We want to sell a capillary column for gas chromatographs: the long fine tube that sits in the oven and separates the sample between inlet and detector. Our customers are routine labs whose methods are written for 25 m of 0.22 mm bore with a 0.25 micrometre low-polarity film, so those are fixed (length within 1%, bore within 4%). Plan on 20,000 a year at a middling price. Either end may be the inlet. Both ends go through a ferrule with a 0.4 mm hole, and the user needs about 300 mm free at each end to reach the fittings. On 100 to 150 kPa of helium it should pass 0.5 to 2 mL a minute at room temperature.

It hangs on a 3 mm rod in the oven, and has to fit a 220 mm circle and 35 mm of depth. Ovens run from -40 to 370 °C and ramp fast, so every metre has to follow the air; keep the whole thing under 15 g. Nothing in the sample's path may hold on to it or break it down. People pick columns up by the edges, so a 2 N pinch across it mustn't bend it for good. The tube shouldn't touch the bench or the oven walls.

We're a chromatography supplies firm with metal forming, machining, moulding and glass benches, a coating lab, and the usual suppliers of wire, sheet, plastics and drawn tubing. Our tube feeder takes 6 m at a time.

---

**What 25 metres of tube asks for**

The method fixes bore, length and film. The ferrule fixes the outside: the tube must slide through 0.4 mm. The rest is how to hold 25 m of it in a hot, moving airstream with almost no mass.

Steel tube of 0.36 mm outside and 0.22 mm bore would weigh 0.064 mm² × 25.1 m × 7.9 g/cm³ = 12.7 g, which leaves about 2 g for whatever carries it. Its wall would also need covering to keep the sample off metal. I choose fused silica (quartz glass), 0.32 mm across, under a 0.02 mm polyimide jacket. That makes 0.36 mm, with 0.04 mm to spare in the ferrule, and about 3 g in all. The jacket keeps scratches off the glass, so nothing sharp may meet it.

**How tight to coil the glass**

The tube is straight stock, bent only elastically. At an 85 mm radius the silica carries 72,000 × 0.16 / 85 = 135 MPa, about a fifth of a usual 700 MPa proof test.

Every turn tries to open. The outward push of the whole coil is EI × length / R³ = 28.8 × 25,140 / 86.6³ = 1.1 N, or 0.19 N at each of six supports. A coil of half the radius would be handier in the box, but it doubles the stress and pushes eight times as hard, about 1.5 N a support. I keep the mean radius at 86.6 mm, which leaves room for a guard inside the 220 mm circle. That takes 46 turns.

**Letting the oven air in**

A drum is the obvious carrier. To lay 46 turns side by side it needs a band about 20 mm wide. In 0.3 mm steel that is 543 × 20 × 0.3 mm³, or 26 g, and it shades one side of every turn. Tying all the turns into one bundle is light, but the bundle would be about 2.9 mm square, with its middle turns buried.

I split the coil into four bundles of 11.5 turns. Each is five layers deep, about 2.1 mm wide and 1.2 mm high, with 3.3 mm of air to the next. The winding runs inward in the first bundle, outward in the second, and so on. With an even number of bundles, both free ends therefore come off an outside layer and can be drawn out without disturbing the turns beneath.

**A cage from one wire**

Two rings joined by six posts would need at least twelve welds. Instead, one 1.0 mm wire of spring-hard 301 stainless runs round the coil, dropping at one support and rising at the next. Three straight spans lie at the top and three at the bottom. At each support the wire steps outward into a C-shaped bracket with arms 26.5 mm apart and its mouth towards the centre. The coil can then be fed in from inside; no tube is threaded through a closed window.

The wire's ends meet in one top span, set further in than the others. A 60 mm sleeve of 304 tube, 1.5 × 0.2 mm, covers them and is pinched once on each end.

On one span alone the cage would not hang straight. A span lies at one face, 13 mm from the middle of the weight and 74 mm above it, so the cage would tilt by about 10° and take nearly 60 mm. A second bar, of the frame's own wire, therefore lies at the other face, in line with an open top span, and the rod carries both. Its ends turn along the lower spans on either side, where a clip of 0.3 mm 304 strip holds each. The clips are crimped, because a weld would soften the spring-hard wire where a pinch bends it.

**Pockets that close after winding**

Each bracket needs four pockets that can be shut round wound tube. An open spiral of 0.5 mm spring wire, stretched between the arms, is a zigzag seen along the tube. Each bundle lies in one notch, and the 4.5 mm pitch sets the spacing. A 0.4 mm locking wire runs down inside the spiral, outside the bundles, and closes all four notches. It clears the bundles by 0.3 mm. The two free ends each spring out against one of these wires.

Only friction stops the spiral's hooks sliding outward along the arms, so the spiral has to pull. It is made 1.2 mm shorter than it sits. At about 1.1 N/mm for the spiral and 1.1 mm/N for the bracket's long arms, that alone would pull with only 1.2 / (0.9 + 1.1) = 0.6 N. The arms are therefore bent 0.8 mm further apart at the spiral, each leaning out by 1.4°, and it pulls with (1.2 + 0.8) / (0.9 + 1.1) = 1.0 N. Two hooks at a friction of 0.2 hold 0.4 N against the coil's 0.19 N.

**Making it at 20,000 a year**

The frame is CNC-bent from coil. All 24 bends share one pin, with an inside radius of 1.5 wire diameters. The bar is bent from the same coil on the same pin. The spirals come off a wire former with both hooks made in one pass. Frame, bar and spirals are passivated. The sleeve is cut from stock tube, and the clips are cut from strip and bent to a U. The locking wire is bent with its foot left straight, and is soft 304 so that pliers can curl the foot. Sleeve, clips and locking wire are electropolished to take off burrs.

The silica is bought jacketed and proof-tested, with a bore of 0.224 mm at most. Our feeder takes 6 m, so 25 m needs five lengths and four fused splices, each recoated and tested. Splicing comes before lining, so the film covers the joints. The film is a bonded 5% phenyl polysilphenylene-siloxane, low in polarity as asked, over a deactivated wall, 4.3 microlitres in all (π × 0.22 × 0.00025 × 25,000).

**Order of assembly**

1. Spring the frame's ends apart, slide both into the sleeve and crimp. Lay the bar on the lower spans from inside and close a clip round each end.
2. Wind the silica cold into the brackets' open mouths, with grooved blocks between them to gather the bundles.
3. Lay the six spirals on the bundles from inside, stretch them and hook them over the arms.
4. Push a locking wire down each spiral, curl its foot and remove the blocks.
5. Deactivate, coat and cure the bore; test; melt the tips shut and tuck them in. The user cuts them open.

**Check against the brief**

- Length: met, 25.14 m, 0.6% over where 1% is allowed.
- Bore: 0.22 mm in the stock. A splice is expected to narrow it to about 0.215 mm, 2% under; to be tested on every splice.
- Film thickness and inertness: to be tested with a test mixture.
- Ferrule: met, 0.36 mm through 0.4 mm at both ends.
- Either end as inlet: met, as bore, film and jacket are the same at both.
- 300 mm free at each end: about half a turn, drawn from the outside layer. The pull, estimated under 0.1 N, is to be tested.
- Helium: met by calculation at the nominal bore, 1.0 mL a minute at 100 kPa and 1.8 at 150 kPa, at room temperature, where 0.5 to 2 is asked. A bore at the 4% upper limit would pass 1.8 × 1.04⁴ = 2.1 at 150 kPa, so the flow of every column is to be tested. The stock is therefore ordered at 0.224 mm at most, which passes 1.83 × (0.224 / 0.22)⁴ = 1.97, only just under 2; the closer limit may cost more.
- Size: met, 207 mm across the brackets for a 220 mm circle, and 28.5 mm over the hooks for 35 mm of depth.
- Hanging on a 3 mm rod: met by calculation. The rod fits under the open span and the bar in line with it. They lie 25.5 mm apart with the middle of the weight between them, so the cage hangs level and takes 28.5 mm of depth. It has to hang there; from any other span it tilts.
- Mass: met, 10.7 g against 15 g.
- Following fast ramps: to be tested.
- -40 to 370 °C: the silica suits it, but spring-hard 301 is usually rated as a spring only to about 290 °C, and 370 °C is close to the limit of the jacket and the film. Whether these last, and whether the spirals keep their pull, needs an oven test. So does the fit: the steel grows about 0.5 mm more in radius than the silica, and the bundles already lie close against the sloping sides of the spirals' notches, so the turns must spring open by as much. That would draw in 46 × 2π × 0.5 = 145 mm of tube, but in use both ends are held in the oven's fittings. A wider spiral with deeper notches has to be worked out before release, and so has a wire rated for the heat, such as alloy X-750, for the spirals and the frame that pulls with them.
- 2 N pinch: estimated at 550 MPa in the frame, about half its yield; to be tested. A full-handed squeeze will crush it.
- Tube off bench and walls: met lying flat, with the lowest tube 3.1 mm up. Met on edge by the reach of the brackets. At 96 mm they would stand well beyond the coil, but a flat wall resting on two of them would pass 83.6 mm from the centre, and the coil reaches 87.6 mm between them. More brackets would cure that, at the price of more bends, spirals and locking wires. The six instead reach out to 103 mm, and a wall passes at 103 × cos 30° + 0.5 = 89.7 mm, 2.1 mm clear of the coil, or 1.8 mm if the turns spring out to the locking wires.
- Price: not costed. Nor is the yearly 20,000 shown: 80,000 splices, and 240,000 spirals and locking wires to fit, have to be timed first. The four splices are the work I would remove first, with a feeder that takes tube from a reel.

design.py (build123d, millimetres) builds the pieces and their assembly, and ends with product, the parts list, where each made piece names the folder of its shop programs. Its other words: bodies: what moves as one, the first standing still; joins: how the copies of a body hold; flexible: thin and springy; order: each copy with the way it comes from, and how far; set: formed after fitting; in_place: wound, tied or threaded where it sits; yearly: how many are made in a year; spec: the ratings, loads, sizes and flows of such a product; fills: oil, gas, sand, potting or vacuum in a vessel, not drawn.

FILE: design.py
"""Capillary column for gas chromatography, 25 m x 0.22 mm, coiled in a wire cage."""
from math import asin, atan, atan2, cos, degrees, hypot, pi, radians, sin, sqrt

from build123d import *


# Frame of spring-hard wire, on its centre line
WIRE = 1.0
FRAME_BEND = 2.0
BRACKETS = 6
SECTOR = 360 / BRACKETS
FRONT = -98                 # bearing of the front bracket
CORNER_R = 85.5             # where the spans meet the arms
INSET_R = 77                # the same, for the span that carries the sleeve
BRACKET_R = 103             # a flat wall across two brackets clears the coil between them
ARM_FREE = 1.4              # degrees that each arm leans out as bent, so that the spirals keep their pull
HEIGHT = 26.5               # from arm to arm
END_GAP = 0.4               # between the wire's ends in the sleeve

# Sleeve: stock tube in the middle of the inset span, pinched once on each end of the frame
SLEEVE_D, SLEEVE_WALL, SLEEVE_LENGTH = 1.5, 0.2, 60
SLEEVE_BORE = SLEEVE_D - 2 * SLEEVE_WALL
CRIMP_SPACING = 35
CRIMP_LAND, CRIMP_RAMP = 1.0, 0.1
CRIMP_WIDE, CRIMP_HIGH = 1.2, 1.7       # the oval that the jaws leave
BITE = 0.02                 # of the crimp on the wire's diameter

# Bar: the frame's wire again, in line with an open top span; its ends lie on the lower spans beside it, in clips
BAR_END = 8                 # along the lower span, from the corner
CLIP_SHEET, CLIP_LENGTH = 0.3, 3
CLIP_AT = 5                 # from the corner to the middle of the clip
CLIP_SEAM = 0.3             # left between the strip's ends, on the side towards the centre

# Spiral: an open, right-hand extension spring with a hook at each end
SPRING_WIRE = 0.5
SPIRAL_AT = 86.5            # from the axis of the cage
SPIRAL_R = 2.2
PITCH = 4.5
END_PITCH = 1.2             # of the top turn
HOOK_R, HOOK_WRAP = 1.1, 230
# Closer turns and legs that are bent further make it 1.2 shorter than it sits; it pulls with 1 N
FREE_PITCH, LEG_FREE = 4.4, 15
KNEE_R = 1.0                # from the turns into each hook's leg
BUNDLES = 4
FIRST_POCKET = 6.0          # above the lower arm
HOOK_SEAT = (WIRE + SPRING_WIRE) / 2    # centre to centre where a hook lies on an arm
RUN_OUT = degrees(atan(SPIRAL_R / KNEE_R))      # past the last crest, so that the hooks lie over the axis
OPEN_ANGLE = 360 * BUNDLES + 2 * RUN_OUT
TURNS_FROM = FIRST_POCKET - PITCH * (180 + RUN_OUT) / 360
TURNS_TO = TURNS_FROM + PITCH * OPEN_ANGLE / 360 + END_PITCH
LEG_AT = hypot(SPIRAL_R, KNEE_R)

# Locking wire: slants from one side of the upper arm to the other side of the lower one
FINE_WIRE = 0.4
SEAT = (WIRE + FINE_WIRE) / 2           # centre to centre where it lies on an arm
LOCK_AT = 1.6               # outward from the spiral's axis
LOCK_CHAMFER = 0.1          # polished round, so that no cut edge meets the jacket
LOCK_TAIL = 1.6
LOCK_FLARE = 15             # of the tail, which leads the head on to the upper arm
LOCK_WRAP = 270             # of the foot, closed round the lower arm
LOCK_SLANT = degrees(asin(2 * SEAT / HEIGHT))
LOCK_SHANK = HEIGHT * cos(radians(LOCK_SLANT))
LOCK_FOOT = SEAT * radians(LOCK_WRAP)

# Capillary: straight tube, jacketed as it is drawn and wound cold; both tips take the usual 0.4 mm GC ferrule
# The tips leave the works melted shut, and are drawn cut open for fitting
LENGTH = 25000              # spliced from five lengths, as tube is fed 6 m at most
BORE = 0.22
TUBE_D = 0.36               # over the polyimide jacket, on 0.32 of silica
FILM = 0.00025              # of the stationary phase, bonded in the bore once the coil is caged
PHASE = "5% phenyl polysilphenylene-siloxane"
LAY = 0.42                  # from turn to turn; they touch where one crosses over its neighbour
LAYERS = 5                  # in a bundle, wound up and down in turn
LAYER_STEP = 180            # degrees in which the tube crosses to the next layer
LOCK_PLAY = 0.3             # between a bundle and the locking wire
TAIL_R = SPIRAL_AT + LOCK_AT - (FINE_WIRE + TUBE_D) / 2         # the two free ends spring out against a locking wire
LAYER_RADII = [TAIL_R - LOCK_PLAY - LAY * layer for layer in range(LAYERS)]
COIL_R = sum(LAYER_RADII) / LAYERS
TURNS = round(LENGTH / (2 * pi * COIL_R))
LAYER_ANGLE = (360 * TURNS / BUNDLES - SECTOR - LAYER_STEP * (LAYERS - 1)) / LAYERS
LAYER_RISE = LAY * LAYER_ANGLE / 360
LOWER_TIP = 10              # straight past its last locking wire, to stay tucked in and give a grip
UPPER_TIP = 15
TIP_UP = 2.3                # of the lower tip above the lower arm, under the spiral's first turn

ARM_Z = HOOK_SEAT + SPRING_WIRE / 2     # the cage lies on its lower hooks
BEARINGS = [FRONT + SECTOR * k for k in range(BRACKETS)]


def polar(radius, angle, z=0):
    return Vector(radius * cos(radians(angle)), radius * sin(radians(angle)), z)


INSET_WAY = polar(1, FRONT - SECTOR / 2 + 90)
JOINT = (polar(INSET_R, FRONT, HEIGHT) + polar(INSET_R, FRONT - SECTOR, HEIGHT)) / 2
BAR_CORNERS = [polar(CORNER_R, BEARINGS[3], WIRE), polar(CORNER_R, BEARINGS[4], WIRE)]
BAR_WAYS = [polar(1, BEARINGS[3] - 90 - SECTOR / 2), polar(1, BEARINGS[4] + 90 + SECTOR / 2)]     # along the lower spans
CLIP_SEATS = [Plane(corner + way * CLIP_AT - Vector(0, 0, WIRE / 2), x_dir=(0, 0, side), z_dir=way).location
              for corner, way, side in zip(BAR_CORNERS, BAR_WAYS, (1, -1))]
LOCK_DOWN, LOCK_SIDE = polar(1, LOCK_SLANT - 90), polar(SEAT, LOCK_SLANT)
TAIL_DOWN, TAIL_SIDE = polar(1, LOCK_SLANT + LOCK_FLARE - 90), polar(SEAT, LOCK_SLANT + LOCK_FLARE)
LOCK_TIP = Vector(0, HEIGHT) + TAIL_SIDE + TAIL_DOWN * LOCK_TAIL


def biarc(start, out, end, into):
    """Two tangent arcs that leave start along out and reach end along into."""
    along, spread = (end - start).dot(out + into), 2 * (1 - out.dot(into))
    reach = (sqrt(along**2 + spread * (end - start).length**2) - along) / spread
    middle = (start + end + (out - into) * reach) / 2
    first = Edge.make_tangent_arc(start, out, middle)
    return [first, Edge.make_tangent_arc(middle, first % 1, end)]


def frame_corners():
    """From the joint round the six brackets, down one and up the next, back to the joint."""
    corners = []
    for k, bearing in enumerate(BEARINGS):
        z_in, z_out = (0, HEIGHT) if k % 2 else (HEIGHT, 0)
        corners += [polar(INSET_R if k == 0 else CORNER_R, bearing, z_in),
                    polar(BRACKET_R, bearing, z_in),
                    polar(BRACKET_R, bearing, z_out),
                    polar(INSET_R if k == BRACKETS - 1 else CORNER_R, bearing, z_out)]
    return [JOINT + INSET_WAY * END_GAP / 2, *corners, JOINT - INSET_WAY * END_GAP / 2]


def make_frame():
    corners = frame_corners()
    with BuildPart() as frame:
        with BuildLine():
            FilletPolyline(corners, radius=FRAME_BEND)
        with BuildSketch(Plane(corners[0], z_dir=INSET_WAY)):
            Circle(WIRE / 2)
        sweep()
    return frame.part


def make_bar():
    """In the frame's place, on top of two lower spans."""
    (left, right), (back, onward) = BAR_CORNERS, BAR_WAYS
    start = left + back * BAR_END
    with BuildPart() as bar:
        with BuildLine():
            FilletPolyline([start, left, right, right + onward * BAR_END], radius=FRAME_BEND)
        with BuildSketch(Plane(start, z_dir=back * -1)):
            Circle(WIRE / 2)
        sweep()
    return bar.part


def make_clip():
    """Along z, closed round two wires that lie side by side on x; the seam faces +y."""
    with BuildPart() as clip:
        with BuildSketch():
            SlotOverall(2 * WIRE + 2 * CLIP_SHEET, WIRE + 2 * CLIP_SHEET)
            SlotOverall(2 * WIRE - BITE, WIRE - BITE, mode=Mode.SUBTRACT)
            Rectangle(CLIP_SEAM, WIRE, align=(Align.CENTER, Align.MIN), mode=Mode.SUBTRACT)
        extrude(amount=CLIP_LENGTH / 2, both=True)
    return clip.part


def make_sleeve(crimped=True):
    """Along x, with the joint at the origin; the jaws close along y."""
    tube, pinched = (SLEEVE_D, SLEEVE_D, SLEEVE_BORE), (CRIMP_HIGH, CRIMP_WIDE, WIRE - BITE)
    land, foot = CRIMP_LAND / 2, CRIMP_LAND / 2 + CRIMP_RAMP
    sections = {-foot: tube, -land: pinched, land: pinched, foot: tube}
    with BuildPart() as crimp:
        for x, (high, wide, _) in sections.items():
            with BuildSketch(Plane.ZY.offset(x)):
                Ellipse(high / 2, wide / 2)
        loft(ruled=True)
        for x, (*_, bore) in sections.items():
            with BuildSketch(Plane.ZY.offset(x)):
                Circle(bore / 2)
        loft(ruled=True, mode=Mode.SUBTRACT)
    with BuildPart() as sleeve:
        with BuildSketch(Plane.ZY):
            Circle(SLEEVE_D / 2)
            Circle(SLEEVE_BORE / 2, mode=Mode.SUBTRACT)
        extrude(amount=SLEEVE_LENGTH / 2, both=True)
        if crimped:
            with GridLocations(CRIMP_SPACING, 0, 2, 1):
                Box(2 * foot, CRIMP_HIGH, CRIMP_HIGH, mode=Mode.SUBTRACT)
                add(crimp.part)
    return sleeve.part


def hook_leg(room):
    """Radius and angle of the arc from the knee into the hook; room lies between the turns and the arm."""
    rise, across = room + HOOK_SEAT - HOOK_R - KNEE_R, LEG_AT - HOOK_R
    return HOOK_R + (rise**2 + across**2) / (2 * across), 2 * degrees(atan2(across, rise))


def hook_line(z, room, way):
    """Leg and hook in the plane x = 0, from the turn at z; way is 1 upward, -1 downward."""
    radius, angle = hook_leg(room)
    with BuildLine(Plane.YZ) as line:
        CenterArc((way * (LEG_AT - radius), z + way * KNEE_R), radius, 90 - 90 * way, angle)
        CenterArc((0, z + way * (room + HOOK_SEAT - HOOK_R)), HOOK_R, 90 - 90 * way + angle, HOOK_WRAP - angle)
    return line.edges()


def spiral_poses(angles, z, pitch):
    """Point and direction at each angle, on turns that pass z at angle 0."""
    return [(polar(SPIRAL_R, a, z + pitch * a / 360), polar(2 * pi * SPIRAL_R, a + 90, pitch).normalized()) for a in angles]


def make_spiral():
    """About z, with the lower arm on the x axis; +x points out of the cage."""
    up = Vector(0, 0, 1)
    open_angles = [-RUN_OUT, *range(0, 360 * BUNDLES + 1, 60)]
    top_angles = [RUN_OUT + a for a in range(-300, 1, 60)]
    poses = [(Vector(0, -LEG_AT, TURNS_FROM - KNEE_R), up),
             *spiral_poses(open_angles, FIRST_POCKET - PITCH / 2, PITCH),
             *spiral_poses(top_angles, TURNS_TO - END_PITCH * RUN_OUT / 360, END_PITCH),
             (Vector(0, LEG_AT, TURNS_TO + KNEE_R), up)]
    turns = [arc for start, end in zip(poses, poses[1:]) for arc in biarc(*start, *end)]
    path = Wire([*hook_line(TURNS_FROM, TURNS_FROM, -1), *turns, *hook_line(TURNS_TO, HEIGHT - TURNS_TO, 1)])
    with BuildPart() as spiral:
        with BuildSketch(Plane(path @ 0, z_dir=path % 0)):
            Circle(SPRING_WIRE / 2)
        sweep(path=path, clean=False)
    return spiral.part


def make_locking_wire(closed=True):
    """Flat, with the lower arm on the z axis and y up. The foot is straight until it is fitted."""
    with BuildPart() as wire:
        with BuildLine():
            head = CenterArc((0, HEIGHT), SEAT, LOCK_SLANT + LOCK_FLARE, 180 - LOCK_FLARE)
            Line(LOCK_TIP, head @ 0)
            if closed:
                Line(head @ 1, LOCK_SIDE)
                CenterArc((0, 0), SEAT, LOCK_SLANT, -LOCK_WRAP)
            else:
                Line(head @ 1, LOCK_SIDE + LOCK_DOWN * LOCK_FOOT)
        with BuildSketch(Plane(LOCK_TIP, z_dir=TAIL_DOWN)):
            Circle(FINE_WIRE / 2)
        sweep()
        chamfer(wire.faces().filter_by(GeomType.PLANE).edges(), LOCK_CHAMFER)
    return wire.part


def pose(radius, bearing, z=0):
    """Point and direction on a level turn."""
    return polar(radius, bearing, z), polar(1, bearing + 90)


def capillary_stops():
    """Radius, bearing and height at the first locking wire, at both ends of each layer, and at the last locking wire."""
    stops, bearing = [(TAIL_R, 0, TIP_UP)], 0
    for bundle in range(BUNDLES):
        z = FIRST_POCKET + bundle * PITCH
        for layer, radius in enumerate(LAYER_RADII[::(-1)**bundle]):
            start, rise = bearing + (LAYER_STEP if layer else SECTOR), LAYER_RISE * (-1)**layer
            bearing = start + LAYER_ANGLE
            stops += [(radius, start, z - rise / 2), (radius, bearing, z + rise / 2)]
    return [*stops, (TAIL_R, bearing + SECTOR, stops[-1][2])]


def tip_lines():
    """The two straight ends, in the direction of winding."""
    stops = capillary_stops()
    (first, into), (last, out) = pose(*stops[0]), pose(*stops[-1])
    return Edge.make_line(first - into * LOWER_TIP, first), Edge.make_line(last, last + out * UPPER_TIP)


def make_capillary():
    """About z; it enters its first spiral on +x, and climbs to each bundle between two spirals. The lower arms lie at z = 0."""
    stops, (lower_tip, upper_tip) = capillary_stops(), tip_lines()
    first, *climbs, last = [biarc(*pose(*stops[k]), *pose(*stops[k + 1])) for k in range(0, len(stops), 2 * LAYERS)]
    with BuildPart() as capillary:
        for path in map(Wire, [[lower_tip, *first], *climbs, [*last, upper_tip]]):
            with BuildSketch(Plane(path @ 0, x_dir=(0, 0, 1), z_dir=path % 0)):
                Circle(TUBE_D / 2)
            sweep(path=path)
        with BuildSketch(Plane.XZ):
            with Locations([(COIL_R, FIRST_POCKET + bundle * PITCH) for bundle in range(BUNDLES)]):
                RectangleRounded(LAYERS * LAY, LAYER_RISE + LAY, TUBE_D / 2)
        revolve(axis=Axis.Z)
        # The stock's bore runs through all the turns as wound; it is drawn in the tips only
        for tip in lower_tip, upper_tip:
            with BuildSketch(Plane(tip @ 0, z_dir=tip % 0)):
                Circle(BORE / 2)
            extrude(amount=tip.length, mode=Mode.SUBTRACT)
    return capillary.part


if __name__ == "__main__":
    spiral, locking_wire, clip = make_spiral(), make_locking_wire(), make_clip()
    level = Pos(0, 0, ARM_Z)
    stations = [level * Rot(0, 0, bearing) * Pos(SPIRAL_AT, 0, 0) for bearing in BEARINGS]
    assembly = Compound(children=[
        level * make_frame(),  # Frame-1
        level * Plane(JOINT, x_dir=INSET_WAY, z_dir=(0, 0, 1)).location * make_sleeve(),  # Sleeve-1
        level * make_bar(),  # Bar-1
        *[level * seat * clip for seat in CLIP_SEATS],  # Clip
        *[place * spiral for place in stations],  # Spiral
        *[place * Plane.YZ.offset(LOCK_AT).location * locking_wire for place in stations],  # Locking wire
        level * Rot(0, 0, BEARINGS[1]) * make_capillary(),  # Capillary-1
    ])

SPIRALS = [f"Spiral-{k + 1}" for k in range(BRACKETS)]
LOCKS = [f"Locking wire-{k + 1}" for k in range(BRACKETS)]
CLIPS = [f"Clip-{k + 1}" for k in range(len(CLIP_SEATS))]
LOWER_END, UPPER_END = [Pos(0, 0, ARM_Z) * Rot(0, 0, BEARINGS[1]) * tip for tip in tip_lines()]
INLET, OUTLET = LOWER_END @ 0.05, UPPER_END @ 0.95      # just inside each tip
GRAMS = 10.7
WEIGHT = GRAMS / 100        # newtons
GRIP = (polar(CORNER_R, BEARINGS[3], ARM_Z + HEIGHT) + polar(CORNER_R, BEARINGS[4], ARM_Z + HEIGHT)) / 2

product = {
    "name": "GC capillary column, 25 m x 0.22 mm",
    "yearly": 20000,
    "pieces": {
        "Frame": {"folder": "frame", "material": "stainless spring steel 301", "finish": "stainless steel"},
        "Sleeve": {"folder": "sleeve", "material": "stainless steel 304", "finish": "stainless steel", "set": True},
        "Bar": {"folder": "bar", "material": "stainless spring steel 301", "finish": "stainless steel"},
        "Clip": {"folder": "clip", "material": "stainless steel 304", "finish": "stainless steel", "set": True},
        "Spiral": {"folder": "spiral", "material": "stainless spring steel 301", "finish": "stainless steel", "flexible": True},
        "Locking wire": {"folder": "locking_wire", "material": "stainless steel 304", "finish": "stainless steel", "set": True},
        "Capillary": {"folder": "capillary", "material": "quartz glass", "finish": "#d07a1c polyimide", "flexible": True},
    },
    "bodies": {"cage": ["Frame-1"]},
    # The bundles are shut in between spirals and locking wires
    # tie: the locking wire's head is hooked on, and its foot curled three quarters round the lower arm
    "joins": [["Sleeve-1", "Frame-1", "crimp"],
              *[[copy, wire, "crimp"] for copy in CLIPS for wire in ("Frame-1", "Bar-1")],
              *[[copy, "Frame-1", "tie"] for copy in LOCKS]],
    # The stationary phase: a cross-linked silicone gum that lines the wall and leaves the bore open
    "fills": [{"in": "Capillary-1", "of": "gel", "litres": round(pi * BORE * FILM * LENGTH / 1e6, 7)}],
    "order": [{"put": ["Frame-1"]},
              # One end of the frame is sprung aside while the sleeve slides on the other
              {"put": ["Sleeve-1"], "from": INSET_WAY, "travel": SLEEVE_LENGTH},
              # Laid on the lower spans from inside and above; the clips come from outside as a U and are closed
              {"put": ["Bar-1"], "from": polar(sqrt(0.5), BEARINGS[3] + SECTOR / 2 + 180, sqrt(0.5)), "travel": 2 * HEIGHT},
              *[{"put": [copy], "from": polar(1, bearing), "travel": 30}
                for copy, bearing in zip(CLIPS, (BEARINGS[3] - SECTOR / 2, BEARINGS[4] + SECTOR / 2))],
              # Fed in straight from inside, into the brackets' open mouths; grooved blocks between them gather the bundles
              {"put": ["Capillary-1"], "in_place": "wound"},
              # Laid on the bundles from inside, stretched and hooked on
              {"put": SPIRALS, "in_place": "opened"},
              # The blocks keep the bundles clear until the feet are curled; the two tips are tucked in last
              *[{"put": [copy], "from": polar(LOCK_DOWN.X, bearing - 90, -LOCK_DOWN.Y), "travel": HEIGHT + 2 * LOCK_FOOT}
                for copy, bearing in zip(LOCKS, BEARINGS)]],
    "spec": {
        "size": [192, 205, 28.5], "grams": GRAMS,
        "wetted": ["Capillary-1"], "meets": ["helium", "hexane", "dichloromethane", "methanol", "isopropanol"],
        "range_c": [-40, 370], "celsius": [-40, 370], "bar": 1.5,
        "flows": [{"of": "helium", "bar": 1.5, "in": INLET, "out": OUTLET, "bore": BORE}],
        "loads": [{"in": "Capillary-1", "bar": 1.5}],
        # Nuts, ferrules, septa and the hanger belong to the instrument, and are its maker's own sizes
        "acts": [
            {"act": "lift", "grip": "Frame-1", "at": GRIP, "by": ["weight"], "curve": [[0, WEIGHT], [100, WEIGHT]], "source": "worked"},
            {"act": "hang on oven hanger", "mate": "hanger rod 3", "grip": "Frame-1", "at": GRIP, "by": ["weight"],
             "curve": [[0, WEIGHT], [19, WEIGHT], [20, 0]], "source": "worked"},
            *[{"act": act, "mate": mate, "grip": "Capillary-1", "at": at, "hold": "Frame-1", "by": [by], "curve": curve, "source": "estimated"}
              for act, mate, at, by, curve in [
                  ("draw tail out of its pockets", "gloved fingers", INLET, "friction in the pockets", [[0, 0], [2, 0.05], [300, 0.03]]),
                  ("score and break off sealed end", "ceramic wafer", INLET, "fracture of the silica", [[0, 0], [3, 0.25], [3.1, 0]]),
                  ("push tip through marker septum", "silicone septum 10 x 2", INLET, "grip of the septum", [[0, 0], [2, 0.5], [3, 0.3], [40, 0.3]]),
                  ("thread nut and ferrule", "GC ferrule 0.4", INLET, "friction in the ferrule", [[0, 0], [1, 0.05], [30, 0.05]]),
                  ("score and break off tip", "ceramic wafer", INLET, "fracture of the silica", [[0, 0], [3, 0.25], [3.1, 0]]),
                  ("feed tip into inlet", "GC inlet", INLET, "friction in the inlet", [[0, 0.05], [25, 0.1]]),
                  ("feed tip into detector", "GC detector", OUTLET, "friction and stop in the jet", [[0, 0.05], [68, 0.1], [69, 0.3]]),
                  # Degrees and N mm; the spanner grips the instrument's nut while the fingers steady the tube
                  ("fitting nut, by spanner", "GC column nut", OUTLET, "squeeze of the ferrule", [[0, 50], [90, 300]]),
                  ("tug to check the tightened ferrule", "GC ferrule 0.4", OUTLET, "grip of the ferrule", [[0, 0], [0.1, 2]]),
                  ("plug tips for storage", "silicone septum 10 x 2", OUTLET, "grip of the septum", [[0, 0], [2, 0.5]])]],
        ],
    },
}
